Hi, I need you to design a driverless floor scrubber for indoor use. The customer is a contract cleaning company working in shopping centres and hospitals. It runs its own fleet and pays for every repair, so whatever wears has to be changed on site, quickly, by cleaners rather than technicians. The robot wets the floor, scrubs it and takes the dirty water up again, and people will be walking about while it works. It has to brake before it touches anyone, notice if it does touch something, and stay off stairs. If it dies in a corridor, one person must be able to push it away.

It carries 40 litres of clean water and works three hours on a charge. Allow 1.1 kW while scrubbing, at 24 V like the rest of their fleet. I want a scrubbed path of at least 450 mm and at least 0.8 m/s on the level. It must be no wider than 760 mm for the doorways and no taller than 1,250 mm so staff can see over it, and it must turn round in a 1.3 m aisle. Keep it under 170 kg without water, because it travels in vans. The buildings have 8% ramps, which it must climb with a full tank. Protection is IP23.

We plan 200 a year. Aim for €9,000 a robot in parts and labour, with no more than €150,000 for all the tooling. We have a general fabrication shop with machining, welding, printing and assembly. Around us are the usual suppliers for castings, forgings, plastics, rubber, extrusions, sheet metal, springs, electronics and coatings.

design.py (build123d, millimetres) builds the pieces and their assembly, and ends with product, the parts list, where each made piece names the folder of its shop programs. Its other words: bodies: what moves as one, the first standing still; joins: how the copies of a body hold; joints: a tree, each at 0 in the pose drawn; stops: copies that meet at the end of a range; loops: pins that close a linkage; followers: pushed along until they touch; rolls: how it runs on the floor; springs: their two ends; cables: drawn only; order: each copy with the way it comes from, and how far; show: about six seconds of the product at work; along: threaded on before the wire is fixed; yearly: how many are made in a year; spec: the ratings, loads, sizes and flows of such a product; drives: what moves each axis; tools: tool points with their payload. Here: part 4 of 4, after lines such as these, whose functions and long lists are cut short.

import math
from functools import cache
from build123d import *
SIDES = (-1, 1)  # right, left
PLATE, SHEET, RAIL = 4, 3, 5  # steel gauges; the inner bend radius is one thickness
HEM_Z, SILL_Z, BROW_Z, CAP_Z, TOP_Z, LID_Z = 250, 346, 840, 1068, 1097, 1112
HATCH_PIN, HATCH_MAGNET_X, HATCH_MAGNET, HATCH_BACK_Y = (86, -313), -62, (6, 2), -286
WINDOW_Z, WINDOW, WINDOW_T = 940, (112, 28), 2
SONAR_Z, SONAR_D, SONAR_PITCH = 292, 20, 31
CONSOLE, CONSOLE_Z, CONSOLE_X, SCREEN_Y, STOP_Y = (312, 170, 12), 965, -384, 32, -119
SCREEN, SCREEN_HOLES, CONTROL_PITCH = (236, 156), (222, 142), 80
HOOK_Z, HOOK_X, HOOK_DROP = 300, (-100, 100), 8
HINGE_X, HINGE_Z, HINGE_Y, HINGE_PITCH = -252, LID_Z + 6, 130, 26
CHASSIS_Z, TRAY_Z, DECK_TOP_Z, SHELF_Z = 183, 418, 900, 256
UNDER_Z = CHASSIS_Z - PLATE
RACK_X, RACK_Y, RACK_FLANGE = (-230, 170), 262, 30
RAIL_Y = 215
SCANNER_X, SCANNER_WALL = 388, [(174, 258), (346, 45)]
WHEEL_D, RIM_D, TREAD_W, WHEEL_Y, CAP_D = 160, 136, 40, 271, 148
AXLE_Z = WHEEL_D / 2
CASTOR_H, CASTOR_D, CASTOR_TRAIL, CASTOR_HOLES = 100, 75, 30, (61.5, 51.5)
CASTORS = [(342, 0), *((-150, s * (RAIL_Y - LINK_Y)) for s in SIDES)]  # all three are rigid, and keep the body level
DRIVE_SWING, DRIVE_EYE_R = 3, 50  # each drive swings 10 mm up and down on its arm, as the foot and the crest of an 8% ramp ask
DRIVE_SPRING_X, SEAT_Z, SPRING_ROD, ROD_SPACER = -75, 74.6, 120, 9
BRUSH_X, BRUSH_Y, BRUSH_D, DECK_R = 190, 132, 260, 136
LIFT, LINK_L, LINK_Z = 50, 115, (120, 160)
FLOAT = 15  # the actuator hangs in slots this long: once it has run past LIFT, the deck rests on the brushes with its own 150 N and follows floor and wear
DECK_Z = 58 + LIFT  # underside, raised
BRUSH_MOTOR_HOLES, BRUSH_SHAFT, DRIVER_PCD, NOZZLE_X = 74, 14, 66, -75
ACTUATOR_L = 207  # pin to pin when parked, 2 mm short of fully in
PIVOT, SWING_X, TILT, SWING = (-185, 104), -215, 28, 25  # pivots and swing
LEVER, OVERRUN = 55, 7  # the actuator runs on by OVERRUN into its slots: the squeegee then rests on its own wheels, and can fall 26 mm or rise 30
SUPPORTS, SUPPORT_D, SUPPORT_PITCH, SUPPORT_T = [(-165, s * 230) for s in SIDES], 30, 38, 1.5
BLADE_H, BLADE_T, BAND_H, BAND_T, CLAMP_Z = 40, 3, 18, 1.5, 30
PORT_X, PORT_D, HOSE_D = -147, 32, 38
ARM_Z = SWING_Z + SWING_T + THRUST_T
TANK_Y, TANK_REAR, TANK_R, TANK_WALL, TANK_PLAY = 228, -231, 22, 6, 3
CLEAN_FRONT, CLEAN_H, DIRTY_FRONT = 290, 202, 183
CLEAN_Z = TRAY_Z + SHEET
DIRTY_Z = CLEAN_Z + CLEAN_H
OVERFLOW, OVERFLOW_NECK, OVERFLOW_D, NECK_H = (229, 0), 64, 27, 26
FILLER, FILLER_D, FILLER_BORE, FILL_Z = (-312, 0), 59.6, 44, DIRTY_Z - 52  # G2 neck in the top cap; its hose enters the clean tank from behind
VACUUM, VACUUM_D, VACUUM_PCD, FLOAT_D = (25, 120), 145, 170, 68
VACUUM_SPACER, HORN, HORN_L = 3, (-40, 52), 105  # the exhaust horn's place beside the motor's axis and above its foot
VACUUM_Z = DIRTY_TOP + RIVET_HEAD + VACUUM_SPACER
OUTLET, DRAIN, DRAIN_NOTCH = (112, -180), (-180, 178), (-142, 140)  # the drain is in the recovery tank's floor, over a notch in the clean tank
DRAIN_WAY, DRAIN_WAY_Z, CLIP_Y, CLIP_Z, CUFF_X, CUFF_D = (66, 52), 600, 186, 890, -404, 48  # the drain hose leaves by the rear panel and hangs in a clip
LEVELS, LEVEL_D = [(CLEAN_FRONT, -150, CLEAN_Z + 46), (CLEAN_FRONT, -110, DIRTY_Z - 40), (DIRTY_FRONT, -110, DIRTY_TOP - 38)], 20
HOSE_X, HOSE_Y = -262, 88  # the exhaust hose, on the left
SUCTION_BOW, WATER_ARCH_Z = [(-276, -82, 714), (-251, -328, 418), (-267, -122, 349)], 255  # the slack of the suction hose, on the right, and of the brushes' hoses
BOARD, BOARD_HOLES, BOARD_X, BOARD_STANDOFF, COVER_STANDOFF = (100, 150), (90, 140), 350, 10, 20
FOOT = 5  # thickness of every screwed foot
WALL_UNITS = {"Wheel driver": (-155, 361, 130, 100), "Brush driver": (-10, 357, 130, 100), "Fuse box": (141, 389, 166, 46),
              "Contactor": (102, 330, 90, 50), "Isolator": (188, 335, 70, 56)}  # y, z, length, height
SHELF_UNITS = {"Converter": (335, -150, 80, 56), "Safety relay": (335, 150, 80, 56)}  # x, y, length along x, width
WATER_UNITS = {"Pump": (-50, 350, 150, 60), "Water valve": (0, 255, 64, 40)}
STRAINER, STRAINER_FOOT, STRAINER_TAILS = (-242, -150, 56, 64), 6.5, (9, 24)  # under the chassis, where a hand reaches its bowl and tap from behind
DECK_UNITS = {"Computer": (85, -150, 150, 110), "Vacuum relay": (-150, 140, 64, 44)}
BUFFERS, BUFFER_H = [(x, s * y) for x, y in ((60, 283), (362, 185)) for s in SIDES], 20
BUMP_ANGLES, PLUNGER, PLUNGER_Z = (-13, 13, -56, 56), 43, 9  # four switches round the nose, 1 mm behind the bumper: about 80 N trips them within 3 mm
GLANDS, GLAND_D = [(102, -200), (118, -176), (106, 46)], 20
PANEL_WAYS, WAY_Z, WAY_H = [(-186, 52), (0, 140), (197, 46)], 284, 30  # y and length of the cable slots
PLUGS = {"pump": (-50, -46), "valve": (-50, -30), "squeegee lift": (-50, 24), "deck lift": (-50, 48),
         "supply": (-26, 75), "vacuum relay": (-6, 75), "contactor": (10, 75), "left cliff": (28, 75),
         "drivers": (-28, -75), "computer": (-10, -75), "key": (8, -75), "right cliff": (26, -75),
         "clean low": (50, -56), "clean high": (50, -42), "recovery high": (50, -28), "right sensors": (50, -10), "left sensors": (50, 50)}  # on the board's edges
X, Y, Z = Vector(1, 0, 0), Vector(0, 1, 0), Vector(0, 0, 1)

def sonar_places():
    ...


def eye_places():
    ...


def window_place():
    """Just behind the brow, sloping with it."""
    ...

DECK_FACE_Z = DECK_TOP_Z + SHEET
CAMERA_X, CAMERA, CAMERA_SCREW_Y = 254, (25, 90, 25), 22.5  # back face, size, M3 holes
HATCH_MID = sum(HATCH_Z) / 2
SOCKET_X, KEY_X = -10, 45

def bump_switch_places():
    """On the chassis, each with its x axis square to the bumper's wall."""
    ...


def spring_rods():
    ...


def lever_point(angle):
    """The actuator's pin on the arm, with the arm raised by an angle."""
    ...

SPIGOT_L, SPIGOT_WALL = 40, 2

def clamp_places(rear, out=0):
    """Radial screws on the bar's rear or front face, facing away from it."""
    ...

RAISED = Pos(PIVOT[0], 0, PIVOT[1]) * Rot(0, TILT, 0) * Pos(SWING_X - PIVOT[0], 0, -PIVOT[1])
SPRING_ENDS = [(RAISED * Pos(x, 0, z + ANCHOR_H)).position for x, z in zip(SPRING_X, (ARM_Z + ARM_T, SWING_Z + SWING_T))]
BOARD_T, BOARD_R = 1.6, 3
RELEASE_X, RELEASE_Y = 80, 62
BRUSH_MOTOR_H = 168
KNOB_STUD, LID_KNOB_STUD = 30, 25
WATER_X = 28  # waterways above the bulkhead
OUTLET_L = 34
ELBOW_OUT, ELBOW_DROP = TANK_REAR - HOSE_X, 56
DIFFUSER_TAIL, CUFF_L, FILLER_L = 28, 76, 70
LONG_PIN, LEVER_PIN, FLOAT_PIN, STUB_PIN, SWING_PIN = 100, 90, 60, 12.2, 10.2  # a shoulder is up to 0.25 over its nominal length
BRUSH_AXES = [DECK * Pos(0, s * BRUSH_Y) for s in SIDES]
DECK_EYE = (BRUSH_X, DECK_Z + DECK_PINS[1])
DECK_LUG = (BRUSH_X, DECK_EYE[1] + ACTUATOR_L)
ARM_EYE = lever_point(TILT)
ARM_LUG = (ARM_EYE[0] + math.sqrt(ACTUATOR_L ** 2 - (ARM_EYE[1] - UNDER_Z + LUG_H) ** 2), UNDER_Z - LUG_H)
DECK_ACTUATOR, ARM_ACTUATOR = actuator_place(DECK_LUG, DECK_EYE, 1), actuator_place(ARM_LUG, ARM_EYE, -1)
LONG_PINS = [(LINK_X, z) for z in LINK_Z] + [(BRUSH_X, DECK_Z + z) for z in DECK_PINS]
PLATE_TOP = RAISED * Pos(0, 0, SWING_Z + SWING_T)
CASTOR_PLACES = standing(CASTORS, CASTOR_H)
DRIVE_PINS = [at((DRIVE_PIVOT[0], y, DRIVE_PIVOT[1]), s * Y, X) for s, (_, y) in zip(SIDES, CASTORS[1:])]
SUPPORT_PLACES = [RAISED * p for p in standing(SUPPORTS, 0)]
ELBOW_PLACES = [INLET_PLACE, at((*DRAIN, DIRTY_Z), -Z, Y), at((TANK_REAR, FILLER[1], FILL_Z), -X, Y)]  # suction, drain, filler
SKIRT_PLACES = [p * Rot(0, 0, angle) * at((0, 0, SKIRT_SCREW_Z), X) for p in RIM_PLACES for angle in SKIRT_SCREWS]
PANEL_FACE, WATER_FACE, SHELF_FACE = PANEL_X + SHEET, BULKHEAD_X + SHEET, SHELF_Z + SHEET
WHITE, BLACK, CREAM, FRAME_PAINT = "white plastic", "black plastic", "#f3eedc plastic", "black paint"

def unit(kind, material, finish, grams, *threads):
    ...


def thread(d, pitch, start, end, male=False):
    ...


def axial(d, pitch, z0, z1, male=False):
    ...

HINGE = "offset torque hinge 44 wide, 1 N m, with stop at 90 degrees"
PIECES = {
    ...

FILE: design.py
    "Star knob": unit("star knob 32, M6x30 stud, DIN 6336", "pa6 and steel", "yellow plastic", 18, axial(6, 1, 0, -KNOB_STUD, True)),
    "Tank lid knob": unit("star knob 32, M6x25 stud, DIN 6336", "pa6 and steel", "yellow plastic", 17, axial(6, 1, 0, -LID_KNOB_STUD, True)),
    "Bumper buffer": unit("rubber buffer mount 20 x 20 M6, 40 Shore A, two tapped holes", "rubber with steel plates", "black rubber", 18, axial(6, 1, 0, 8), axial(6, 1, BUFFER_H, BUFFER_H - 8)),
    "Battery": unit("lithium iron phosphate battery 25.6 V 150 Ah, with management board, protection and thermistors", "steel case", "#2d4f8a paint", 35000),
    "Strainer": unit("water strainer 80 mesh, with screw-off bowl and shut-off tap, 10 mm tails", "PP", "clear", 110),
    "Pump": unit("self-priming diaphragm water pump 24 V 25 W, 2 l/min, 10 mm tails", "PP and steel", BLACK, 620),
    "Water valve": unit("solenoid water valve 24 V 5 W, closed at rest, one inlet and two outlets, 10 mm tails", "PA6", WHITE, 140),
    "Water nozzle": unit("hose barb fitting M12x1.5, hose 10 mm, straight, stainless", "stainless steel 303", "stainless steel", 20, axial(12, 1.5, 0, -9, True)),
    "Tank outlet": unit("push-in tank outlet 1/2 inch, straight, 10 mm tail, with EPDM seal", "PP and rubber", "grey plastic", 8),
    "Tank elbow": unit("push-in tank elbow, 38 mm tail, with EPDM seal", "PP and rubber", "grey plastic", 60),
    "Overflow elbow": unit("push-in tank elbow, 19 mm tail, with EPDM seal", "PP and rubber", "grey plastic", 20),
    "Exhaust diffuser": unit("push-in exhaust diffuser, 38 mm tail, with EPDM seal", "PP and rubber", BLACK, 40),
    "Drain cuff": unit("drain hose cuff with screw cap, for 38 mm hose", "PP", BLACK, 45),
    "Filler neck": unit("deck filler G2, 38 mm tail", "PP", BLACK, 55, axial(FILLER_D, 2.309, 0, -20, True)),
    "Filler nut": unit("back nut G2", "PP", "grey plastic", 12, axial(FILLER_D, 2.309, 0, 9)),
    "Level switch": unit("side-entry float switch, reed contact, with push-in EPDM seal", "PP and rubber", WHITE, 20),
    "Filler cap": unit("filler bung 44 mm", "rubber EPDM", "#2668c5 rubber", 45),
    "Debris basket": unit("strainer basket 144 x 150", "stainless steel 304", "stainless steel", 330),
    "Float shut-off": unit("float shut-off with screen cage, 68 mm", "PP and stainless mesh", WHITE, 70),
    "Vacuum motor": unit("two-stage bypass vacuum motor 24 V 450 W, 145 mm, 14 kPa, tangential exhaust 38 mm, with cooling fan and suppression", "steel and PA6", "black paint", 2300),
    "Wheel driver": unit("two-channel brushless servo driver 24 V, 2 x 15 A, 30 A peak, CAN, with brake outputs, safe torque off, enable and forward limit inputs and inrush limiter", "aluminium", "aluminium", 480),
    "Brush driver": unit("two-channel brushless driver 24 V, 2 x 15 A, 30 A peak, CAN, with current sensing, safe torque off and inrush limiter", "aluminium", "aluminium", 480),
    "Contactor": unit("DC contactor 150 A, coil 24 V 4 W, with auxiliary and mirror contacts", "PA6 and copper", BLACK, 300),
    "Vacuum relay": unit("DC solid-state relay 60 V 40 A", "PA6 and aluminium", BLACK, 110),
    "Fuse box": unit("covered fuse box 32 V with live, switched and negative buses: MIDI fuses of 100 A and 3 x 40 A, blade fuses of 25, 10 and 7.5 A", "PA6 and copper", BLACK, 380),
    "Isolator": unit("battery isolator switch 48 V 200 A", "PA6 and copper", "red plastic", 190),
    "Converter": unit("DC-DC converter 24 V to 12 V, 10 A", "aluminium", "aluminium", 220),
    "Safety relay": unit("two-channel safety relay 24 V, three contacts of 8 A, with feedback loop", "PA6", "yellow plastic", 160),
    "Computer": unit("industrial computer 12 V 35 W, passively cooled, with gyroscope, CAN, Wi-Fi and mobile data", "aluminium", "dark grey paint", 950),
    "Laser scanner": unit("planar laser scanner 12 V 4 W, 270 degrees, 25 m, Ethernet, with protective field outputs", "aluminium and PC", BLACK, 250),
    "Depth camera": unit("stereo depth camera 90 x 25 x 25, USB 5 V", "aluminium", "aluminium", 72, *(thread(3, 0.5, (0, s * CAMERA_SCREW_Y, 0), (5, s * CAMERA_SCREW_Y, 0)) for s in SIDES)),
    "Ultrasonic sensor": unit("ultrasonic sensor 40 kHz, 5 V, RS-485 in and out, in push-in rubber sleeve for a 20 mm hole", "aluminium and rubber", "#e6e6e6 plastic", 8),
    "Infrared sensor": unit("infrared range sensor 5 V, RS-485, in push-in rubber sleeve for a 20 mm hole", "PC and rubber", "#8d8d90 plastic", 7),
    "Cliff sensor": unit("infrared cliff sensor M12, 5 V, open collector", "nickel-plated brass", "chrome", 25, axial(12, 1, 0, 12, True)),
    "Bumper switch": unit("sealed plunger limit switch, 2 NC, 10 mm overtravel", "PBT", BLACK, 30),
    "Touch screen": unit("panel touch screen 10 inch, 12 V 6 W", "glass and aluminium", BLACK, 700),
    "Emergency stop button": unit("emergency stop button 22 mm, 40 mm head, twist release, 2 NC", "pa6", "red plastic", 56, axial(22, 1.5, 0, -14, True)),
    "Stop button nut": unit("panel nut M22x1.5", "pa6", "grey plastic", 4, axial(22, 1.5, 0, 6)),
    "Brake release handle": unit("twist-lock T-handle control for Bowden cable, M10x1 bush", "pa6 and steel", "yellow plastic", 45, axial(10, 1, 0, -16, True)),
    "Brake release nut": unit("panel nut M10x1", "zinc steel", "zinc steel", 5, axial(10, 1, 0, 5)),
    "Charge socket": unit("charging socket 3-pole 40 A, M24, with sunk finger-safe female contacts and interlock contact", "zinc and PA6", BLACK, 45, axial(24, 1, 0, -14, True)),
    "Charge socket nut": unit("panel nut M24x1", "zinc", "zinc steel", 9, axial(24, 1, 0, 5)),
    "Key switch": unit("key switch 19 mm, 24 V 2 A", "zinc", "chrome", 35, axial(19, 1, 0, -14, True)),
    "Key switch nut": unit("panel nut M19x1", "zinc", "zinc steel", 4, axial(19, 1, 0, 4)),
    "Hinge base": unit(HINGE, "zinc die-cast", "black powder coated", 90),
    "Hinge leaf": unit(HINGE, "zinc die-cast", "black powder coated", 55),
    "Cover standoff": unit("hexagon standoff M3 x 20, male-female, 5.5 across flats, brass", "brass", "brass", 4.4, axial(3, 0.5, 0, -6, True), axial(3, 0.5, COVER_STANDOFF, COVER_STANDOFF - 6)),
    "Board standoff": unit("hexagon standoff M3 x 10, male-female, 5.5 across flats, brass", "brass", "brass", 2.2, axial(3, 0.5, 0, -6, True), axial(3, 0.5, BOARD_STANDOFF, BOARD_STANDOFF - 6)),
}


def copies(name, *numbers):
    return [f"{name}-{n}" for n in numbers]


def first(name, count):
    return copies(name, *range(1, count + 1))


def one(*names):
    return [f"{name}-1" for name in names]


def numbered(n, *names):
    return [f"{name}-{n}" for name in names]


def set_of(name, n, size):
    """The n-th set of a size."""
    return copies(name, *range((n - 1) * size + 1, n * size + 1))


def joined(how, these, those):
    """Joins two lists pair by pair; a single copy is joined to all of the other list."""
    count = max(len(these), len(those))
    return [[these[k * len(these) // count], those[k * len(those) // count], how] for k in range(count)]


def xyz(vector):
    return [round(v, 4) for v in Vector(vector)]


def hinge(name, on, point, axis, **more):
    return {"name": name, "type": "hinge", "on": on, "moves": name, "at": xyz(point), "axis": xyz(axis), **more}


def flat(point):
    return point[0], 0, point[1]


HANDS = {1: "right", 2: "left"}
CASTOR_NUMBERS = {"front castor": 1, "right castor": 2, "left castor": 3}
SQUEEGEE_UP, SQUEEGEE_AHEAD = Z.rotate(Axis.Y, TILT), X.rotate(Axis.Y, TILT)
SQUEEGEE_STROKE = round(math.dist(ARM_LUG, lever_point(0)) - ACTUATOR_L, 2)
LOWERED = {"deck lift": LIFT, "squeegee lift": SQUEEGEE_STROKE}

BODIES = {"frame": []}
for n, hand in HANDS.items():
    BODIES[f"{hand} arm"] = [*numbered(n, "Drive arm", "Drive tube", "Drive fork", "Spring seat", "Wheel gearmotor", "Bearing housing", "Lip seal"), *set_of("Drive bush", n, 2), *set_of("Housing screw", n, 4),
                             *copies("Wheel bearing outer ring", n, n + 2)]
    BODIES[f"{hand} support wheel"] = numbered(n, "Support wheel")
    BODIES[f"{hand} wheel"] = [*numbered(n, "Wheel gearmotor output", "Axle", "Wheel key", "Drive key", "Wheel hub", "Tyre", "Axle washer", "Thread-locked axle screw", "Wheel cap"),
                               *copies("Wheel bearing inner ring", n, n + 2), *copies("Sleeve", n, n + 2), *set_of("Wheel cap screw", n, 3)]
    BODIES[f"{hand} brush"] = [*numbered(n, "Brush gearmotor shaft", "Brush hub", "Brush hub washer", "Thread-locked hub screw", "Brush"),
                               *set_of("Brush dowel", n, 3), *set_of("Brush magnet", n, 3)]
for castor, n in CASTOR_NUMBERS.items():
    BODIES[castor], BODIES[f"{castor} wheel"] = numbered(n, "Castor fork"), numbered(n, "Castor wheel")
BODIES |= {
    "lower link": ["Deck link-1", *copies("Pivot bush", 1, 2, 5, 6)],
    "upper link": ["Deck link-2", *copies("Pivot bush", 3, 4, 7, 8)],
    "deck": [*one("Deck plate", "Deck tower"), *(c for n in HANDS for c in numbered(n, "Deck rim", "Splash skirt", "Skirt band", "Water nozzle", "Brush gearmotor")),
             *(c for name in ("Brush motor screw", "Brush motor nut", "Skirt screw", "Skirt nut") for c in first(name, 8)), *copies("Long pin", 3, 4), *copies("Long pin nut", 3, 4)],
    "deck actuator": [*one("Lift actuator", "Float pin", "Float pin nut"), *first("Float spacer", 2)], "deck lift": ["Lift actuator rod-1"],
    "squeegee actuator": [*numbered(2, "Lift actuator", "Float pin", "Float pin nut"), *set_of("Float spacer", 2, 2)], "squeegee lift": ["Lift actuator rod-2"],
    "squeegee arm": [*one("Squeegee arm", "Swing bush", "Spring anchor", "Centring spring"), *first("Arm cheek", 2), *first("Stub pin", 2), *first("Stub pin nut", 2),
                     *one("Lever pin", "Lever pin nut"), *first("Lever pin washer", 2)],
    "squeegee": [*one("Swing pin", "Swing pin washer", "Swing pin lock nut", "Thrust disc"),
                 *one("Swing plate", "Hose spigot", "Swing stop screw", "Squeegee cover", "Squeegee bar", "Rear blade", "Front blade", "Rear band", "Front band"),
                 "Spring anchor-2", *first("Star knob", 2), *first("Cover washer", 4), *first("Cover screw", 4), *first("Band screw", 10),
                 *first("Support fork", 2), *first("Support screw", 4), *first("Support nut", 4)],
    "lid": [*one("Lid", "Lid pull", "Lid pull nut"), *first("Hinge leaf", 2), *first("Lid nut plate", 2), *first("Lid screw", 4)],
    "hatch": one("Hatch", "Hatch magnet"),
}

JOINS = [
    *joined("weld", one("Chassis"), [*first("Rail", 2), *first("Castor bracket", 3), *first("Actuator lug", 2), *first("Rack side", 2), *one("Squeegee hanger", "Scanner wall")]),
    *joined("weld", [*first("Drive tube", 2), *first("Spring seat", 2)], first("Drive arm", 2) * 2),
    *joined("weld", first("Drive fork", 2), first("Drive tube", 2)),
    *joined("weld", [*first("Rack side", 2), *first("Float lug", 2), "Electronics shelf-1"], one("Tank tray")),
    *joined("weld", one("Scanner wall"), one("Electronics shelf")),
    *joined("weld", one("Top deck"), first("Cap post", 4)),
    *joined("weld", one("Deck plate"), ["Deck tower-1", *first("Deck rim", 2)]),
    *joined("weld", one("Squeegee arm"), first("Arm cheek", 2)),
    *joined("weld", one("Swing plate"), one("Hose spigot")),
    *joined("overmould", first("Tyre", 2), first("Wheel hub", 2)),
    *joined("press", first("Lip seal", 2), first("Bearing housing", 2)),
    *joined("press", first("Pivot bush", 10), [*copies("Deck link", 1, 2, 1, 2), "Squeegee hanger-1"]),
    *joined("press", first("Drive bush", 4), [*numbered(1, "Drive fork", "Drive arm"), *numbered(2, "Drive fork", "Drive arm")]),
    *joined("press", one("Swing bush", "Filler cap", "Exhaust diffuser", "Tank elbow"), one("Squeegee arm", "Filler neck", "Chassis", "Tank lid")),
    # studs and nuts are self-clinching: the press flows the sheet into their grooves, which aren't drawn
    *joined("press", first("Bustle nut", 4), one("Chassis")),
    *joined("press", first("Castor nut", 12), first("Castor bracket", 3)),
    *joined("press", [*first("Wall unit stud", 10), *first("Shelf unit stud", 4), *first("Panel nut", 2), *first("Rib nut", 2)], one("Electronics shelf")),
    *joined("press", [*first("Deck unit stud", 4), *copies("Panel nut", *range(3, 11))], one("Top deck")),
    *joined("press", [*first("Water unit stud", 4), *first("Bulkhead nut", 3)], one("Bulkhead")),
    *joined("press", [*first("Top deck nut", 4), *first("Battery bar nut", 2), *first("Stay nut", 2)], first("Rack side", 2) * 4),
    *joined("crimp", first("Tank rivet nut", 5), one("Recovery tank")),
    *joined("press", first("Brush dowel", 6), first("Brush hub", 2)),
    *joined("press", ["Tank elbow-2", "Level switch-3"], one("Recovery tank")),
    *joined("snap", one("Float shut-off", "Drain cuff"), one("Recovery tank", "Hose clip")),
    *joined("press", [*first("Level switch", 2), "Tank elbow-3", *one("Tank outlet", "Overflow elbow")], one("Clean tank")),
    *joined("snap", first("Ultrasonic sensor", 10), one(*["Nose band"] * 3, "Left panel", "Right panel")),
    *joined("snap", first("Infrared sensor", 2), one("Right panel", "Left panel")),
    *joined("glue", first("Battery pad", 2), one("Battery bar")),
    *joined("glue", first("Tank pad", 4), one("Top deck")),
    *joined("glue", first("Band rib", 2), one("Nose band")),
    *joined("glue", first("Brush magnet", 6), first("Brush hub", 2)),
    *joined("glue", one("Right vent", "Right hanger", "Right stay", "Socket box"), one("Right panel")),
    *joined("glue", one("Left vent", "Left hanger", "Left stay"), one("Left panel")),
    *joined("glue", first("Side foot", 2), one("Right vent", "Left vent")),
    *joined("glue", [*one("Rear hanger", "Console", "Hose clip"), *first("Rear foot", 2)], one("Rear panel")),
    *joined("glue", first("Console hanger", 2), one("Console")),
    *joined("glue", one("Right bustle bracket", "Left bustle bracket"), one("Bustle")),
    *joined("glue", one("Lower door pad", "Upper door pad"), one("Door")),
    *joined("glue", one("Bumper ledge", "Band bracket", "Brow bracket", "Camera mount", "Camera window", "Lid gasket", "Vacuum gasket", "Sound sleeve"),
            one("Bumper", "Nose band", "Brow", "Brow", "Camera mount", "Tank lid", "Vacuum motor", "Top deck")),
    *joined("glue", [*first("Hatch magnet", 2), "Hatch pin-1"], one("Hatch", "Socket box", "Socket box")),
    *joined("glue", first("Door magnet", 8), one("Band bracket", "Brow bracket", "Lower door pad", "Upper door pad")),
    *joined("magnet", first("Door magnet", 4), copies("Door magnet", 5, 6, 7, 8)),
    *joined("magnet", first("Brush magnet", 6), first("Brush", 2)),
    *joined("rests", one("Debris basket", "Clean tank"), one("Recovery tank", "Tank tray")),
]

JOINTS = [
    *(hinge(f"{hand} arm", "frame", pin.position, Y, range=[-DRIVE_SWING, DRIVE_SWING]) for hand, pin in zip(HANDS.values(), DRIVE_PINS)),
    *(hinge(f"{hand} wheel", f"{hand} arm", (0, s * WHEEL_Y, AXLE_Z), Y) for hand, s in zip(HANDS.values(), SIDES)),
    *(hinge(castor, "frame", place.position, Z) for castor, place in zip(CASTOR_NUMBERS, CASTOR_PLACES)),
    *(hinge(f"{castor} wheel", castor, (x - CASTOR_TRAIL, y, CASTOR_D / 2), Y) for castor, (x, y) in zip(CASTOR_NUMBERS, CASTORS)),
    hinge("lower link", "frame", flat(LONG_PINS[0]), Y),
    hinge("upper link", "frame", flat(LONG_PINS[1]), Y),
    hinge("deck", "upper link", flat(DECK_EYE), Y),
    hinge("deck actuator", "frame", flat(DECK_LUG), Z, type="turn-slide", about=xyz(Y), range=[0, FLOAT]),
    hinge("deck lift", "deck actuator", flat(DECK_EYE), -Z, type="slide", range=[0, LIFT + FLOAT]),
    *(hinge(f"{hand} brush", "deck", place.position, Z) for hand, place in zip(HANDS.values(), BRUSH_AXES)),
    hinge("squeegee arm", "frame", flat(PIVOT), Y),
    hinge("squeegee actuator", "frame", flat(ARM_LUG), X, type="turn-slide", about=xyz(Y), range=[0, FLOAT]),
    hinge("squeegee lift", "squeegee actuator", flat(ARM_EYE), Plane(ARM_ACTUATOR).z_dir, type="slide", range=[0, SQUEEGEE_STROKE + OVERRUN]),
    hinge("squeegee", "squeegee arm", (RAISED * Pos(0, 0, ARM_Z)).position, SQUEEGEE_UP, range=[-SWING, SWING], after={"squeegee lift": SQUEEGEE_STROKE}),
    *(hinge(f"{hand} support wheel", "squeegee", (place * Pos(0, 0, SUPPORT_D / 2)).position, Y) for hand, place in zip(HANDS.values(), SUPPORT_PLACES)),
    hinge("lid", "frame", (HINGE_X, 0, HINGE_Z), -Y, range=[0, 90], holds_by=one("Hinge base", "Hinge leaf")),
    hinge("hatch", "frame", (*HATCH_PIN, HATCH_MID), Z, range=[0, 90], holds_by="hand"),
]


def put(what, way=Z, travel=120, **more):
    return {"put": what if isinstance(what, list) else [what], "from": xyz(way), "travel": travel, **more}


def along(what, *moves):
    return {"put": what if isinstance(what, list) else [what], "path": [xyz(move) for move in moves]}


def group(name, start, *steps):
    return {"group": name, "steps": [{"put": [start]}, *steps]}


def facing(place):
    return Plane(place).z_dir


def pivot(n, pin, length, *further):
    return [along(f"{pin}-{n}", Y * (length + 20), *further), put(f"{pin} nut-{n}", -Y, 20)]


def bushes(n):
    return [put(f"Pivot bush-{2 * n - 1}", Y, 12), put(f"Pivot bush-{2 * n}", -Y, 12)]


def sensors(name, places, *numbers):
    return [put(f"{name}-{n}", facing(places[n - 1]), 30) for n in numbers]


def drive_steps(n, out):
    def bearing(k):
        return put(numbered(k, "Wheel bearing inner ring", "Wheel bearing outer ring"), -out, 60)
    return [group(f"axle unit {n}", f"Bearing housing-{n}", put(f"Lip seal-{n}", out, 20), bearing(n + 2), put(f"Sleeve-{n}", -out, 60), bearing(n),
                  put(f"Axle-{n}", -out, 100), put(f"Drive key-{n}", X, 20), put(f"Sleeve-{n + 2}", out, 60)),
            group(f"drive {n}", f"Drive arm-{n}", put(f"Drive tube-{n}", -out, 40), put(f"Drive fork-{n}", -out, 40), put(f"Spring seat-{n}", out, 40),
                  put(f"Drive bush-{2 * n - 1}", out, 12), put(f"Drive bush-{2 * n}", -out, 12),
                  put(numbered(n, "Wheel gearmotor", "Wheel gearmotor output"), -out, 40), put(f"@axle unit {n}", out), put(set_of("Housing screw", n, 4), out, 40)),
            put(f"@drive {n}", -Z, 200), put(f"Drive pin-{n}", out, LONG_PIN + 20), along(f"Drive pin nut-{n}", -out * 20, -Z * 120),
            put(f"Drive spring-{n}", out, 100), put(f"Spring rod spacer-{n}", -Z, 30), put(f"Spring rod-{n}", -Z, SPRING_ROD + 20), along(f"Spring rod lock nut-{n}", Z * 50, out * 100)]


def wheel_steps(n, out):
    return [put(f"Wheel key-{n}", X, 20), group(f"wheel {n}", f"Wheel hub-{n}", put(f"Tyre-{n}", out, 60)), put(f"@wheel {n}", out, 80),
            put(f"Axle washer-{n}", out, 40), put(f"Thread-locked axle screw-{n}", out, 50), put(f"Wheel cap-{n}", out, 30), put(set_of("Wheel cap screw", n, 3), out, 20)]


def brush_steps(n):
    return [put(numbered(n, "Brush gearmotor", "Brush gearmotor shaft")), put(set_of("Brush motor screw", n, 4), Z, 200), put(set_of("Brush motor nut", n, 4), -Z, 40),
            group(f"brush hub {n}", f"Brush hub-{n}", put(set_of("Brush dowel", n, 3), -Z, 30), put(set_of("Brush magnet", n, 3), -Z, 30)),
            put(f"@brush hub {n}", -Z, 80), put(f"Brush hub washer-{n}", -Z, 40), put(f"Thread-locked hub screw-{n}", -Z, 50)]


def skirt_steps(n, out):
    screws = list(enumerate(SKIRT_PLACES, 1))[4 * n - 4:4 * n]
    return [put(f"Splash skirt-{n}", out, 40), put(f"Skirt band-{n}", out, 40),
            *(step for k, p in screws for step in (put(f"Skirt screw-{k}", facing(p), 20), along(f"Skirt nut-{k}", -facing(p) * 12, -Z * 60)))]


def rack_group(n):
    return group(f"rack side {n}", f"Rack side-{n}", put(copies("Top deck nut", n, n + 2), -Z, 20), put(f"Battery bar nut-{n}", X, 20), put(f"Stay nut-{n}", -X, 20))


FRAME_STEPS = [
    {"put": ["Chassis-1"]}, put(first("Bustle nut", 4), -Z, 20), put([*first("Rail", 2), "Squeegee hanger-1", *first("Actuator lug", 2)], -Z),
    *(step for n in CASTOR_NUMBERS.values() for step in (group(f"castor bracket {n}", f"Castor bracket-{n}", put(set_of("Castor nut", n, 4), Z, 90)), put(f"@castor bracket {n}", -Z))),
    group("shelf", "Electronics shelf-1", put(first("Wall unit stud", 10), -X, 30), put([*first("Shelf unit stud", 4), *first("Panel nut", 2), *first("Rib nut", 2)], -Z, 30)),
    put("Scanner wall-1"), put("@shelf"), rack_group(1), put("@rack side 1", -Y),
    group("tray", "Tank tray-1", put(first("Float lug", 2), -Z, 60)), put("@tray", Y, 540), rack_group(2), put("@rack side 2", Y),
]
DECK_STEPS = [
    group("deck", "Deck plate-1", put("Deck tower-1"), put(first("Deck rim", 2), -Z, 40), *skirt_steps(1, -Y), *skirt_steps(2, Y), put(first("Water nozzle", 2), Z, 40),
          group("lower link", "Deck link-1", *bushes(1), *bushes(3)), put("@lower link", X), *pivot(3, "Long pin", LONG_PIN),
          group("upper link", "Deck link-2", *bushes(2), *bushes(4)), put("@upper link"), put(one("Lift actuator", "Lift actuator rod")), *pivot(4, "Long pin", LONG_PIN),
          *brush_steps(1), *brush_steps(2)),
    put("@deck", -Z, 420), *pivot(1, "Long pin", LONG_PIN, X * 150), *pivot(2, "Long pin", LONG_PIN, X * 150),
    *(along(f"Float spacer-{n}", X * 38, -Y * s * 300) for n, s in zip(HANDS, SIDES)), *pivot(1, "Float pin", FLOAT_PIN, Y * 300),
]
SQUEEGEE_STEPS = [
    *bushes(5),
    group("arm", "Squeegee arm-1", put("Arm cheek-1", -Y, 20), put("Arm cheek-2", Y, 20), put("Swing bush-1", SQUEEGEE_UP, 80), put("Spring anchor-1", SQUEEGEE_UP, 80),
          group("swing plate", "Swing plate-1", put(["Hose spigot-1", "Swing stop screw-1", "Spring anchor-2", "Thrust disc-1"], SQUEEGEE_UP, 40)), put("@swing plate", -SQUEEGEE_UP, 60),
          put("Swing pin washer-1", SQUEEGEE_UP, 100), put("Swing pin-1", SQUEEGEE_UP, 100), put("Swing pin lock nut-1", -SQUEEGEE_UP, 20), put("Centring spring-1", SQUEEGEE_UP, 80),
          put(numbered(2, "Lift actuator", "Lift actuator rod"), X, 60), put("Lever pin washer-1", Y, 20), put("Lever pin washer-2", -Y, 20), *pivot(1, "Lever pin", LEVER_PIN)),
    along("@arm", -Z * 36, X * 14, -Z * 160),
    *(step for n, s in zip(HANDS, SIDES) for step in (along(f"Stub pin-{n}", Y * s * 30, -Z * 110), along(f"Stub pin nut-{n}", -Y * s * 16, X * 60, -Z * 110))),
    along(set_of("Float spacer", 2, 2), -Z * 30, X * 60, -Z * 120), *pivot(2, "Float pin", FLOAT_PIN, X * 60, -Z * 150),
]
BATTERY_STEPS = [
    group("bulkhead", "Bulkhead-1", put(first("Water unit stud", 4), -X, 30), along(first("Bulkhead nut", 3), Z * 10, X * 30),
          put(one(*WATER_UNITS), X, 80), put(first("Water unit nut", 4), X, 80)),
    put("@bulkhead", -X, 360), put(first("Bulkhead screw", 3), -Z, 180),
    put("Battery-1", -X, 360), group("battery bar", "Battery bar-1", put(first("Battery pad", 2), X, 20)), put("@battery bar", -X, 80), put(first("Battery bar screw", 2), -X, 30),
]
TANK_STEPS = [
    put("Exhaust diffuser-1", Z, 70), put("Strainer-1", -Z, 100), put(first("Strainer screw", 2), -Z, 100),
    group("clean tank", "Clean tank-1", put("Tank outlet-1", -Z, 20), put(first("Level switch", 2), X, 70), put("Overflow elbow-1", Z, 30), put("Tank elbow-3", -X, 20)), put("@clean tank", Z, 600),
    group("recovery tank", "Recovery tank-1", put("Tank elbow-2", -Z, 20), put("Level switch-3", X, 70), put("Float shut-off-1"), put(first("Tank rivet nut", 5), Z, 60)),
    put("@recovery tank", Z, 340),
    group("top deck", "Top deck-1", put(first("Cap post", 4)), put([*first("Deck unit stud", 4), *copies("Panel nut", *range(3, 11)), *first("Tank pad", 4)], -Z, 40)),
    put("@top deck"), put(first("Top deck screw", 4), Z, 30),
    put(first("Vacuum motor spacer", 3), Z, 220), group("vacuum motor", "Vacuum motor-1", put("Vacuum gasket-1", -Z, 20)), put("@vacuum motor", Z, 220),
    put(first("Vacuum motor washer", 3), Z, 220), put(first("Vacuum motor screw", 3), Z, 220), put("Sound sleeve-1", Z, 220),
    put("Debris basket-1", Z, 200), group("tank lid", "Tank lid-1", put("Lid gasket-1", -Z, 30), put("Tank elbow-1", Z, 20)), put("@tank lid"), put(first("Tank lid knob", 2), Z, 30),
]
ELECTRIC_STEPS = [
    put(first("Cable gland", 3), Z, 30), put(first("Grommet", 2), Z, 20), put(one("Right slot edging", "Middle slot edging", "Left slot edging"), X, 200),
    put("Laser scanner-1", X, 100), put(first("Sensor screw", 2), Z, 20), put(first("Bumper switch", 4), X, 200), along(copies("Sensor screw", *range(3, 11)), Z * 30, X * 200),
    along(one(*SHELF_UNITS), Z * 14, X * 160), along(first("Shelf unit nut", 4), Z * 50, X * 160),
    put(one(*WALL_UNITS), X, 220), put(first("Wall unit nut", 10), X, 220),
    put(first("Board standoff", 4), Z, 20), along("Control board-1", Z * 30, X * 160),
    put(first("Cover standoff", 4), Z, 20), put("Board cover-1", X, 160), put(first("Board screw", 4), Z, 20),
]
PANEL_STEPS = [
    group("bustle", "Bustle-1", put(one("Right bustle bracket", "Left bustle bracket"), X)), put("@bustle", -SQUEEGEE_AHEAD, 300), along(first("Bustle screw", 4), Z * 300, -X * 200),
    group("nose band", "Nose band-1", put(["Band bracket-1", *first("Band rib", 2)], -X, 60), put(first("Door magnet", 2), X, 50), *sensors("Ultrasonic sensor", sonar_places(), *range(1, 7))),
    put("@nose band", X, 160), put(first("Rib screw", 2), Z, 30),
    group("right side", "Right panel-1", put(one("Right vent", "Right hanger", "Right stay"), Y, 60), put("Side foot-1", Y, 20), *sensors("Ultrasonic sensor", sonar_places(), 9, 10), *sensors("Infrared sensor", eye_places(), 1),
          group("socket box", "Socket box-1", put(["Hatch magnet-2", "Charge socket-1", "Key switch-1"], -Y, 70), put(one("Charge socket nut", "Key switch nut"), Y, 30),
                group("hatch", "Hatch-1", put("Hatch magnet-1", Y, 20)), put("@hatch", -Y, 40), put("Hatch pin-1", Z, 80)), put("@socket box", Y, 60)),
    along("@right side", Z * HOOK_DROP, -Y * 160),
    group("left side", "Left panel-1", put(one("Left vent", "Left hanger", "Left stay"), -Y, 60), put("Side foot-2", -Y, 20), *sensors("Ultrasonic sensor", sonar_places(), 7, 8), *sensors("Infrared sensor", eye_places(), 2)),
    along("@left side", Z * HOOK_DROP, Y * 160), put(first("Stay washer", 2), X, 200), put(first("Stay screw", 2), X, 200),
    group("rear", "Rear panel-1", put(one("Rear hanger", "Console"), X, 80), put(first("Rear foot", 2), X, 40), put(one("Hose clip", "Drain hose edging"), -X, 40),
          put(one("Touch screen", "Emergency stop button", "Brake release handle"), -X, 60), put(first("Screen screw", 4), -X, 30), put(one("Stop button nut", "Brake release nut"), X, 60),
          put(first("Console hanger", 2), X, 40)),
    along("@rear", Z * HOOK_DROP, -X * 160), put("Drain cuff-1", -X, 60),
    group("camera", "Camera mount-1", put("Camera window-1", facing(window_place()), 20), put("Depth camera-1", Z, 60), put(first("Camera screw", 2), -X, 20)),
    group("brow", "Brow-1", put("@camera", -X, 60), put("Brow bracket-1", -X, 60), put(copies("Door magnet", 3, 4), X, 50)), put("@brow", X, 220),
    put(first("Panel screw", 10), Z, 30),
    group("door", "Door-1", put(one("Lower door pad", "Upper door pad"), -X, 60), put(copies("Door magnet", 5, 6, 7, 8), -X, 20)), put("@door", X, 160),
    group("cap", "Top cap-1", put("Filler neck-1", Z, 80), put("Filler nut-1", -Z, 80), put("Filler cap-1", Z, 20)), put("@cap"), put(first("Cap screw", 4), Z, 20),
    *(put(numbered(n, "Hinge base", "Hinge leaf"), Z, 40) for n in HANDS), put(first("Hinge screw", 4), Z, 30),
    group("lid", "Lid-1", put(first("Lid nut plate", 2), -Z, 20), put("Lid pull-1", Z, 20), put("Lid pull nut-1", -Z, 20)), put("@lid", X, 60), put(first("Lid screw", 4), Z, 20),
]
BLADE_STEPS = [
    group("squeegee", "Squeegee bar-1", put("Rear blade-1", -SQUEEGEE_AHEAD, 40), put("Rear band-1", -SQUEEGEE_AHEAD, 40), put("Front blade-1", SQUEEGEE_AHEAD, 40), put("Front band-1", SQUEEGEE_AHEAD, 40),
          *(put(f"Band screw-{n}", facing(RAISED * p), 20) for n, p in enumerate(clamp_places(True) + clamp_places(False), 1)),
          put("Squeegee cover-1", SQUEEGEE_UP, 30), put(first("Cover washer", 4), SQUEEGEE_UP, 10), put(first("Cover screw", 4), SQUEEGEE_UP, 40),
          *(put(numbered(n, "Support fork", "Support wheel"), -SQUEEGEE_UP, 50) for n in HANDS), put(first("Support screw", 4), SQUEEGEE_UP, 40), put(first("Support nut", 4), -SQUEEGEE_UP, 40)),
    put("@squeegee", -SQUEEGEE_UP, 80), put(first("Star knob", 2), SQUEEGEE_UP, 50),
]
ORDER = [
    *FRAME_STEPS, *ELECTRIC_STEPS, *drive_steps(1, -Y), *drive_steps(2, Y), *BATTERY_STEPS, *SQUEEGEE_STEPS, *DECK_STEPS,
    *(step for n in CASTOR_NUMBERS.values() for step in (put(numbered(n, "Castor plate", "Castor fork", "Castor wheel"), -Z), put(set_of("Castor screw", n, 4), -Z, 14))),
    *TANK_STEPS, put(one(*DECK_UNITS), Z, 220), put(first("Deck unit nut", 4), Z, 220),
    put(first("Cliff sensor", 6), -Z, 30), put(first("Bumper buffer", 4), Z, 30), put(first("Buffer screw", 4), -Z, 15),
    group("bumper", "Bumper-1", put("Bumper ledge-1", Z, 20)), put("@bumper", X, 700), put(first("Ledge washer", 4), Z, 15), put(first("Ledge screw", 4), Z, 20),
    *wheel_steps(1, -Y), *wheel_steps(2, Y), *BLADE_STEPS, *PANEL_STEPS, put(first("Brush", 2), -Z, 45),
]


def cable(d, colour, *corners, end=None):
    """A cable clipped to the frame along corners, bent at 3.3 diameters; end is its last point, on a body that moves."""
    points = [Vector(c) for c in corners]
    ways = [(b - a).normalized() for a, b in zip(points, points[1:])]
    through = [(points[0], ways[0])]
    for point, before, after in zip(points[1:], ways, ways[1:]):
        run = 3.3 * d * math.tan(math.radians(before.get_angle(after) / 2))
        through += [(point - before * run, before), (point + after * run, after)]
    through = [["frame", xyz(p), xyz(way)] for p, way in [*through, (points[-1], ways[-1])]]
    return {"d": d, "finish": f"{colour} rubber", "through": through + ([[end[0], xyz(end[1]), xyz(end[2])]] if end else [])}

def socket(name, along_y, out):
    """From the face of a wall unit's plug row, straight ahead to x = out."""
    y, z, _, height = WALL_UNITS[name]
    return [(x, y + along_y, z - height / 2 + 4.5) for x in (PANEL_FACE + FOOT + 14, out)]


def terminal(along_y, out):
    """From the fuse box's upper row, straight ahead to x = out."""
    y, z, *_ = WALL_UNITS["Fuse box"]
    return [(x, y + along_y, z + 9) for x in (PANEL_FACE + 30, out)]


def under(name, along_y, down=WAY_Z - 2):
    """From the underside of a wall unit's plug row, straight down."""
    y, z, _, height = WALL_UNITS[name]
    return [(PANEL_FACE + FOOT + 7, y + along_y, level) for level in (z - height / 2 + 1, down)]


def shelf_socket(name, along_x_, up):
    x, y, _, width = SHELF_UNITS[name]
    return [(x + along_x_, y - math.copysign(width / 2 - 5.5, y), z) for z in (SHELF_FACE + FOOT + 14, up)]


def deck_socket(name, along_x_, up):
    x, y, _, width = DECK_UNITS[name]
    return [(x + along_x_, y + width / 2 - 5.5, z) for z in (DECK_FACE_Z + FOOT + 14, up)]


def plug(name, out):
    """From the contacts of a plug on the control board's edge, straight out."""
    x, y = PLUGS[name]
    way = X * math.copysign(1, x) if abs(x) == BOARD[0] / 2 else Y * math.copysign(1, y)
    start = Vector(BOARD_X + x, y, SHELF_FACE + BOARD_STANDOFF + BOARD_T + 3.5)
    return [start - way * (12 if name == "supply" else 6), start + way * out]


def behind(place, depth, out, slide=0):
    return [(place * Pos(0, 0, -d)).position + Z * slide for d in (depth, depth + out)]


def back(points):
    return points[::-1]


def switch_lead(n, aside, out):
    """From the back of a bumper switch."""
    return [(bump_switch_places()[n] * Pos(-16 - run, aside, PLUNGER_Z)).position for run in (0, out)]


def trunk(y, x=320):
    """Down the nose from the top deck, ahead of both tanks."""
    return [(x - 100, y, 975), (x - 100, y, 720), (x, y, 640)]


def sensor_chain(lead, numbers, s):
    """From head to head behind the nose band, then up to the side sensor."""
    heads = [sonar_places()[n - 1] for n in numbers]
    hops = [[*behind(a, 16, 14, -3), *((398, s * y, SONAR_Z + 14) for y in (60, 120) if (a.position - b.position).length > 100 > abs(a.position.Y)), *back(behind(b, 16, 14, 3))] for a, b in zip(heads, heads[1:])]
    return [cable(3, "grey", *corners) for corners in ([*lead, *back(behind(heads[0], 16, 14, 3))], *hops,
                                                        [*behind(heads[-1], 16, 22, -3), (190, s * 268, 340), (150, s * 265, 600), (150, s * 266, 905), (100, s * 250, 950), *back(behind(eye_places()[s > 0], 12, 24))])]


# Rails. Battery, 25.6 V, isolator and fuse box, on 25 mm2 (10 mm cores). Live bus: 100 A through the contactor to the switched bus; 10 A to the converter, 12 V for computer, scanner and screen;
# 7.5 A through the safety relay to the control board, which makes 5 V, 1 A and 3.3 V; 40 A from the charging socket, on 6 mm2 (5 mm cores).
# Switched bus: 40 A to each driver, on 10 mm2 (7 mm cores), which bears its peak of 60 A; 25 A through the solid-state relay to the vacuum motor, 19 A, on 2 x 4 mm2.
# Leads in red and blue are single cores; every other cable holds its own return.
# Wheel motors, with brake, Hall sensors and encoder: wheel driver, 15 A and 30 A peak each, a 12 mm hybrid cable each, whose driver end is crimped after it has passed its gland.
# Two of its cores lead the brake lever's microswitch to the driver's enable input: with either brake pulled off by hand, neither wheel is driven.
# Brush motors: brush driver, 10 A each, with Hall sensors only.
# Lift actuators, 1.5 A, with potentiometers: the board's two bridges. Pump, 1 A, valve, vacuum relay and contactor coil: its low-side switches.
# Ultrasonic and side sensors: two RS-485 chains from the board. Cliff sensors, three to an input, level switches, key and the contactor's auxiliary contact: its inputs.
# Scanner, camera and screen: computer. CAN joins computer, board and drivers.
# The board's plugs are alike only where their pins are. JST VH: supply. XH: 24 V outputs (2 pins), cliff sensors (3), contactor (4), lifts (5). XA: switches (2), CAN (3), RS-485 (4).
# Stop button and the charging socket's interlock open the safety relay, which stops the drives in two ways: it opens both drivers' safe torque off, and it takes the supply from the board,
# so that the contactor drops. Brakes and valve close; vacuum, pump and lifts stop; the computer stays on. A welded contactor's mirror contact keeps the relay from closing again.
# The bumper switches and the scanner's protective field, 0.5 m at full speed, open the wheel driver's forward limit inputs: it brakes, and can still back away.
# Where the camera sees no floor ahead, and in reverse, the speed is held to 0.3 m/s: the robot then stops within 35 mm of a cliff sensor's signal, and its front castor is 73 mm behind.
WHEEL_PLUG_X, WHEEL_PLUG_Y = -47, RAIL_Y - 112
CABLES = [
    cable(10, "red", (36, 193, 288), (130, 193, 288), (190, 193, 275), *back(under("Isolator", 5, 275))),
    cable(10, "blue", (36, 210, 298), (130, 210, 298), (190, 208, 282), (326, 208, 282), *back(socket("Fuse box", 60, 326))),
    cable(10, "red", *socket("Isolator", -12, 326), *back(socket("Fuse box", 5, 326))),
    cable(10, "red", *socket("Fuse box", -25, 340), *back(socket("Contactor", -16, 340))),
    cable(10, "red", *socket("Contactor", -2, 340), *back(socket("Fuse box", -11, 340))),
    cable(7, "red", *terminal(-64, 308), *back(socket("Brush driver", 22, 308))),
    cable(7, "blue", *terminal(-54, 308), *back(socket("Brush driver", 32, 308))),
    cable(7, "red", *terminal(-44, 318), *back(socket("Wheel driver", 35, 318))),
    cable(7, "blue", *terminal(-34, 327), *back(socket("Wheel driver", 26, 327))),
    cable(9, "black", *terminal(0, 340), *back(trunk(141, 340)), (130, 205, 1000), (-100, 205, 1000), *back(deck_socket("Vacuum relay", 9, 1000))),
    cable(9, "black", *deck_socket("Vacuum relay", -2, VACUUM_Z + 133), (-60, VACUUM[1] + 54, VACUUM_Z + 133), (VACUUM[0] - 11, VACUUM[1] + 54, VACUUM_Z + 133)),
    *(cable(5, colour, (SOCKET_X + 3 * s, -272, HATCH_MID - 11.6), (SOCKET_X + 3 * s, -272, 401 + 3 * s), (280, -272, 401 + 3 * s), (365, -180, 401 + 3 * s), (365, 170 + 5 * s, 401 + 3 * s),
            *back(terminal(29 + 5 * s, 320))) for colour, s in zip(("blue", "red"), SIDES)),
    cable(3, "yellow", (SOCKET_X - 8, -272, HATCH_MID - 9), (SOCKET_X - 8, -272, 390), (280, -272, 390), (372, -180, 390), (372, 127.5, 390), *back(shelf_socket("Safety relay", 19, 350))),
    cable(3, "grey", (KEY_X, -272, HATCH_MID - 9.5), (KEY_X, -272, 412), (280, -262, 412), (358, -105, 380), *back(plug("key", 30))),
    cable(5, "black", *socket("Fuse box", 22, 345), (345, 150, 340), *back(shelf_socket("Safety relay", 12, 310))),
    cable(5, "black", *plug("supply", 18), (336, 106, 273), (336, 123, 273)),
    cable(5, "black", *socket("Fuse box", -61, 351), *back(shelf_socket("Converter", 16, 371.5))),
    cable(5, "black", *shelf_socket("Converter", -2, 400), *back(trunk(-128)), *back(deck_socket("Computer", 48, 985))),
    cable(12, "orange", *under("Wheel driver", -44, 271), (*GLANDS[0], 272), (*GLANDS[0], 131), (62, -WHEEL_PLUG_Y, 142), (0, -WHEEL_PLUG_Y, 146),
          end=("right arm", (WHEEL_PLUG_X, -WHEEL_PLUG_Y, AXLE_Z + 12), -Z)),
    cable(12, "orange", *under("Wheel driver", -26, 271), (*GLANDS[1], 272), (*GLANDS[1], 120), (82, -114, 148), (90, -50, 158), (90, WHEEL_PLUG_Y, 158), (0, WHEEL_PLUG_Y, 146),
          end=("left arm", (WHEEL_PLUG_X, WHEEL_PLUG_Y, AXLE_Z + 12), -Z)),
    *(cable(8, "orange", *under("Brush driver", 10 + s * 33), (205, s * 38, 281), (205, s * 44, 375), (200, s * 74, 395), end=("deck", (BRUSH_X, s * BRUSH_Y, DECK_Z + PLATE + BRUSH_MOTOR_H + 12), -Z)) for s in SIDES),
    cable(5, "black", *plug("deck lift", 60), (165, 62, 275), (165, 62, 310), end=("deck actuator", (165, 22, 362), -Y)),
    cable(6, "black", *plug("squeegee lift", 40), (232, 32, 273), (*GLANDS[2], 262), (*GLANDS[2], 135), (80, 20, 128), end=("squeegee actuator", (20, 0, 112), -X)),
    cable(4, "black", *plug("pump", 60), (180, -58, 275), (130, -58, 350), (103, -58, 350)),
    cable(4, "black", *plug("valve", 60), (125, -34, 275), (125, 0, 296), (96, 0, 296)),
    cable(3, "grey", *plug("vacuum relay", 14), (347, 89, 420), *back(trunk(131, 347)), (130, 195, 988), (-120, 195, 988), *back(deck_socket("Vacuum relay", -11, 988))),
    cable(4, "grey", *plug("contactor", 22), (360, 97, 325), (345, 128, 325), (PANEL_FACE + 56, 128, 325)),
    cable(3, "yellow", *socket("Contactor", 22, 314), shelf_socket("Safety relay", -20, 310)[0]),
    cable(3, "yellow", (322, 132, 290), (322, 102, 290), (296, 60, 302), (296, -5, 302), *back(socket("Brush driver", 5, 284))),
    cable(3, "yellow", *socket("Brush driver", -20, 296), (296, -60, 302), (296, -138, 302), *back(socket("Wheel driver", 17, 284))),
    cable(4, "violet", *plug("drivers", 22), (322, -97, 300), *back(socket("Brush driver", -30, 300))),
    cable(4, "violet", *socket("Brush driver", -40, 290), *back(socket("Wheel driver", 45, 290))),
    cable(4, "violet", *plug("computer", 40), (340, -115, 400), *back(trunk(-118)), *back(deck_socket("Computer", 36, 975))),
    cable(5, "green", (SCANNER_X - 30, 0, 197), (315, 0, 197), (289, -86, 197), (289, -86, 360), (310, -140, 400), *back(trunk(-138)), *back(deck_socket("Computer", 24, 965))),
    cable(4, "yellow", (SCANNER_X - 30, -7, 200), (318, -7, 202), (284, -96, 204), (284, -96, 286), (288, -146, 286), *back(socket("Wheel driver", 9, 288))),
    cable(4, "black", (CAMERA_X + 12, -45, WINDOW_Z), (CAMERA_X + 12, -62, WINDOW_Z), (CAMERA_X + 12, -62, 995), (215, -108, 995), *back(deck_socket("Computer", 10, 995))),
    cable(6, "black", (CONSOLE_X + 22, 36, 985), (-20, 36, 985), *back(deck_socket("Computer", -40, 985))),
    cable(4, "yellow", (CONSOLE_X + 46, STOP_Y, CONSOLE_Z + CONTROL_PITCH / 2), (-300, STOP_Y, 1005), (-270, 36, 1005), (100, 36, 1005), (120, 120, 985), *trunk(124, 353),
          *back(shelf_socket("Safety relay", 5, 400))),
    *(cable(3, "yellow", *switch_lead(a, 4, 18), *corners, *back(switch_lead(b, -4, 18))) for a, b, corners in ((2, 0, [(330, -130, 194)]), (0, 1, [(353, -60, 189), (353, 60, 189)]), (1, 3, [(330, 130, 194)]))),
    cable(3, "yellow", *switch_lead(0, 0, 30), (354, -40, 195), (354, -15, 195), (325, -15, 195), (276, -90, 195), (276, -90, 287), (278, -152, 287), *back(socket("Wheel driver", 3, 278))),
    *(cable(3, "grey", (379, s * 140, 187), (362, s * 140, 187), (350, s * 60, 187), (352, s * 17, 195), (322, s * 17, 195), (281, s * 83, 190), (281, s * 83, 276), (318, s * 108, 264),
            (377, s * 108, 264), *back(plug(f"{hand} cliff", 14))) for hand, s in zip(HANDS.values(), SIDES)),
    *(cable(3, "grey", (186, s * 282, 187), (205, s * 282, 187), (235, s * 232, 187), (300, s * 166, 187), (385, s * 166, 187), (385, s * 146, 187)) for s in SIDES),
    *(cable(3, "grey", (-264, s * 243, 187), (-248, s * 243, 187), (-240, s * 266, 187), (140, s * 266, 187), (155, s * 282, 187), (174, s * 282, 187)) for s in SIDES),
    cable(4, "grey", *plug("clean low", 15), (415, -56, 330), (345, -150, 440), (345, -150, LEVELS[0][2]), Vector(LEVELS[0]) + X * 12),
    cable(4, "grey", *plug("clean high", 15), (415, -42, 330), (345, -110, 440), (345, -110, LEVELS[1][2]), Vector(LEVELS[1]) + X * 12),
    cable(4, "grey", *plug("recovery high", 15), (415, -28, 330), (350, -104, 440), (330, -108, 640), (230, -110, 720), (230, -110, LEVELS[2][2]), Vector(LEVELS[2]) + X * 12),
    *sensor_chain([*plug("right sensors", 12), (412, -10, 295)], (2, 1, 6, 5, 10, 9), -1),
    *sensor_chain([*plug("left sensors", 14), (414, 50, 305), (398, 66, 315), (398, 120, 310)], (3, 4, 7, 8), 1),
]
LEVER_EYES = [(-RELEASE_X, s * RELEASE_Y, AXLE_Z) for s in SIDES]
SHEATH_RUN = (RACK_X[0] - 10, -RACK_Y - 8)  # down the rack's corner, outside the suction hose's bow
BRAKE_RELEASE = [  # the sheath bears on the right brake's lever and the wire runs on to the left one, so one pull frees both and the robot can be pushed
    cable(5, "black", (CONSOLE_X + 34, STOP_Y, CONSOLE_Z - CONTROL_PITCH / 2), (-320, STOP_Y, 925), (*SHEATH_RUN, 780), (*SHEATH_RUN, 260), (-302, -130, 215), (-302, -130, 166),
          (-280, -104, 166), (-215, -100, 166), (-130, -100, 130), end=("right arm", Vector(LEVER_EYES[0]) - Y * 2, Y)),
    {"d": 2, "finish": "stainless steel", "through": [[f"{hand} arm", xyz(Vector(eye) - Y * 2 * s), xyz(Y)] for hand, eye, s in zip(HANDS.values(), LEVER_EYES, SIDES)]},
]
WATER_LINE, STRAINER_MOUTHS = WATER_FACE + WATER_X, [Vector(STRAINER[0] + s * STRAINER_TAILS[0], STRAINER[1] - 37, UNDER_Z - STRAINER_TAILS[1]) for s in SIDES]
INLET_MOUTH, DRAIN_MOUTH, FILL_MOUTH = [(p * Pos(0, -ELBOW_DROP, ELBOW_OUT)).position for p in ELBOW_PLACES]
HORN_MOUTH, OVERFLOW_Z = Vector(VACUUM[0] - HORN_L, VACUUM[1] + HORN[0], VACUUM_Z + HORN[1]), DIRTY_Z + NECK_H + ELBOW_OUT


def to_strainer(mouth, z):
    """Back along the outside of the right rack, down past the chassis and in to a tail."""
    return [(mouth.X, -288, z), (mouth.X, -288, mouth.Z), mouth]


HOSES = [  # each end is held on its tail by a hose clip, which is left out
    cable(14, "black", (*OUTLET, CLEAN_Z - OUTLET_L), (*OUTLET, 330), (OUTLET[0], -288, 330), *to_strainer(STRAINER_MOUTHS[1], 330)),
    cable(14, "black", (WATER_LINE, -124, 350), (WATER_LINE, -288, 350), *to_strainer(STRAINER_MOUTHS[0], 350)),
    cable(14, "black", (WATER_LINE, 22, 350), (WATER_LINE, 82, 350), (WATER_LINE, 82, 255), (WATER_LINE, 32, 255)),
    # each brush's hose arches free over its opening in the chassis, with slack for the deck's lift and float
    *(cable(14, "black", (WATER_LINE, s * 32, 231), (WATER_LINE, s * 46, 231), (WATER_LINE, s * 85, WATER_ARCH_Z), (100, s * 158, WATER_ARCH_Z), (113, s * 142, CHASSIS_Z),
            end=("deck", (BRUSH_X + NOZZLE_X, s * BRUSH_Y, DECK_Z + PLATE + 25), -Z)) for s in SIDES),
    # suction: below the top deck it lies free in a bow behind the tanks, which straightens as the squeegee goes down and swings; its cuff pulls off the lid
    cable(42, "dark grey", INLET_MOUTH, (-350, INLET_MOUTH.Y, INLET_MOUTH.Z), *SUCTION_BOW, end=("squeegee", (PLATE_TOP * Pos(PORT_X, 0, SPIGOT_L)).position, -SQUEEGEE_UP)),
    cable(42, "dark grey", HORN_MOUTH, (-356, HORN_MOUTH.Y, HORN_MOUTH.Z), (HOSE_X, HOSE_Y, 660), (HOSE_X, HOSE_Y, CHASSIS_Z + DIFFUSER_TAIL)),
    cable(42, "dark grey", DRAIN_MOUTH, (CUFF_X + 22, DRAIN_MOUTH.Y, DRAIN_MOUTH.Z), (CUFF_X, CLIP_Y, 800), (CUFF_X, CLIP_Y, CLIP_Z + 41 - CUFF_L)),
    cable(42, "dark grey", (*FILLER, TOP_Z - FILLER_L), (*FILLER, 830), (HOSE_X, FILLER[1], 670), FILL_MOUTH),
    # the overflow vents the clean tank, and ends over the floor ahead of the squeegee
    cable(24, "black", (OVERFLOW[0], ELBOW_DROP, OVERFLOW_Z), (OVERFLOW[0], 282, OVERFLOW_Z), (-170, 282, OVERFLOW_Z - 40), (-170, 282, 150)),
]

product = {
    "name": "Autonomous floor scrubbing robot",
    "yearly": 200,
    "pieces": PIECES,
    "bodies": BODIES,
    "joins": JOINS,
    "joints": JOINTS,
    "loops": [{"between": ["deck", "lower link"], "at": xyz(flat(LONG_PINS[2])), "axis": [0, 1, 0]},
              {"between": ["deck", "deck lift"], "at": xyz(flat(DECK_EYE)), "axis": [0, 1, 0]},
              {"between": ["squeegee arm", "squeegee lift"], "at": xyz(flat(ARM_EYE)), "axis": [0, 1, 0]}],
    "stops": [*({"joint": "squeegee", "at": s * SWING, "between": one("Swing stop screw", "Squeegee arm")} for s in SIDES),
              *({"joint": f"{hand} arm", "at": -DRIVE_SWING, "between": numbered(n, "Drive arm", "Rail")} for n, hand in HANDS.items()),
              *({"joint": f"{hand} arm", "at": DRIVE_SWING, "between": numbered(n, "Spring seat", "Spring rod spacer")} for n, hand in HANDS.items()),
              {"joint": "lid", "at": 0, "between": one("Lid", "Top cap")}, {"joint": "lid", "at": 90, "between": one("Hinge leaf", "Hinge base")},
              {"joint": "hatch", "at": 0, "between": first("Hatch magnet", 2)}, {"joint": "hatch", "at": 90, "between": one("Hatch", "Socket box")}],
    "followers": [{"joint": "deck actuator.slide", "between": one("Float pin", "Float lug"), "toward": -1},  # the deck's weight keeps the pin down until the brushes stand on the floor
                  {"joint": "squeegee actuator.slide", "between": ["Float pin-2", "Actuator lug-1"], "toward": -1}],  # and the squeegee's weight keeps this one back
    "springs": [{"copy": "Centring spring-1", "from": ["squeegee arm", xyz(SPRING_ENDS[0])], "to": ["squeegee", xyz(SPRING_ENDS[1])]},
                *({"copy": f"Drive spring-{n}", "from": [f"{hand} arm", [*rod_, SEAT_Z + RAIL]], "to": ["frame", [*rod_, UNDER_Z]]} for (n, hand), rod_ in zip(HANDS.items(), spring_rods()))],
    "rolls": {"along": [1, 0, 0], "wheels": [*([f"{hand} wheel", f"Tyre-{n}"] for n, hand in HANDS.items()), *([f"{castor} wheel", f"Castor wheel-{n}"] for castor, n in CASTOR_NUMBERS.items())]},
    "drives": [*({"joint": f"{hand} wheel", "by": numbered(n, "Wheel gearmotor", "Wheel gearmotor output"), "rated": 13, "peak": 30, "speed": 690, "brake": True} for n, hand in HANDS.items()),
               *({"joint": f"{hand} brush", "by": numbered(n, "Brush gearmotor", "Brush gearmotor shaft"), "rated": 8, "peak": 16, "speed": 1200} for n, hand in HANDS.items()),
               *({"joint": lift, "by": numbered(n, "Lift actuator", "Lift actuator rod"), "rated": 750, "peak": 750, "speed": 10, "brake": True} for n, lift in enumerate(LOWERED, 1))],
    "tools": [{"on": "Clean tank-1", "at": [(TANK_REAR + CLEAN_FRONT) / 2, 0, CLEAN_Z + CLEAN_H / 2], "payload_kg": 40}],
    "cables": CABLES + BRAKE_RELEASE + HOSES,
    "order": ORDER,
    "show": [{"move": LOWERED, "seconds": 1.5},
             {"move": {"roll": 500, "right brush": 1080, "left brush": -1080}, "seconds": 2, "steady": True},
             {"move": {"roll": 700, "right brush": 1620, "left brush": -1620, "squeegee": 18}, "seconds": 1, "steady": True},
             {"move": {"roll": 900, "right brush": 2160, "left brush": -2160, "squeegee": 0}, "seconds": 1, "steady": True},
             {"move": {"deck lift": 0, "squeegee lift": 0}, "seconds": 1}],
    "spec": {"grams": 150000, "volts": 24, "watts": 1100, "run_hours": 3, "ip": 23,
             "flows": [{"of": "water", "bar": 2, "in": [*OUTLET, CLEAN_Z + 3], "out": [BRUSH_X + NOZZLE_X, BRUSH_Y, DECK_Z - 2], "bore": 6},
                       {"of": "air", "bar": 0.14, "in": xyz((RAISED * Pos(PORT_X, 0, BLADE_H - 10)).position), "out": [*VACUUM, VACUUM_Z + 7], "bore": 25},
                       {"of": "air", "bar": 0.02, "in": xyz(HORN_MOUTH + X * 20), "out": [HOSE_X, HOSE_Y, UNDER_Z - 20], "bore": 25}]},
}
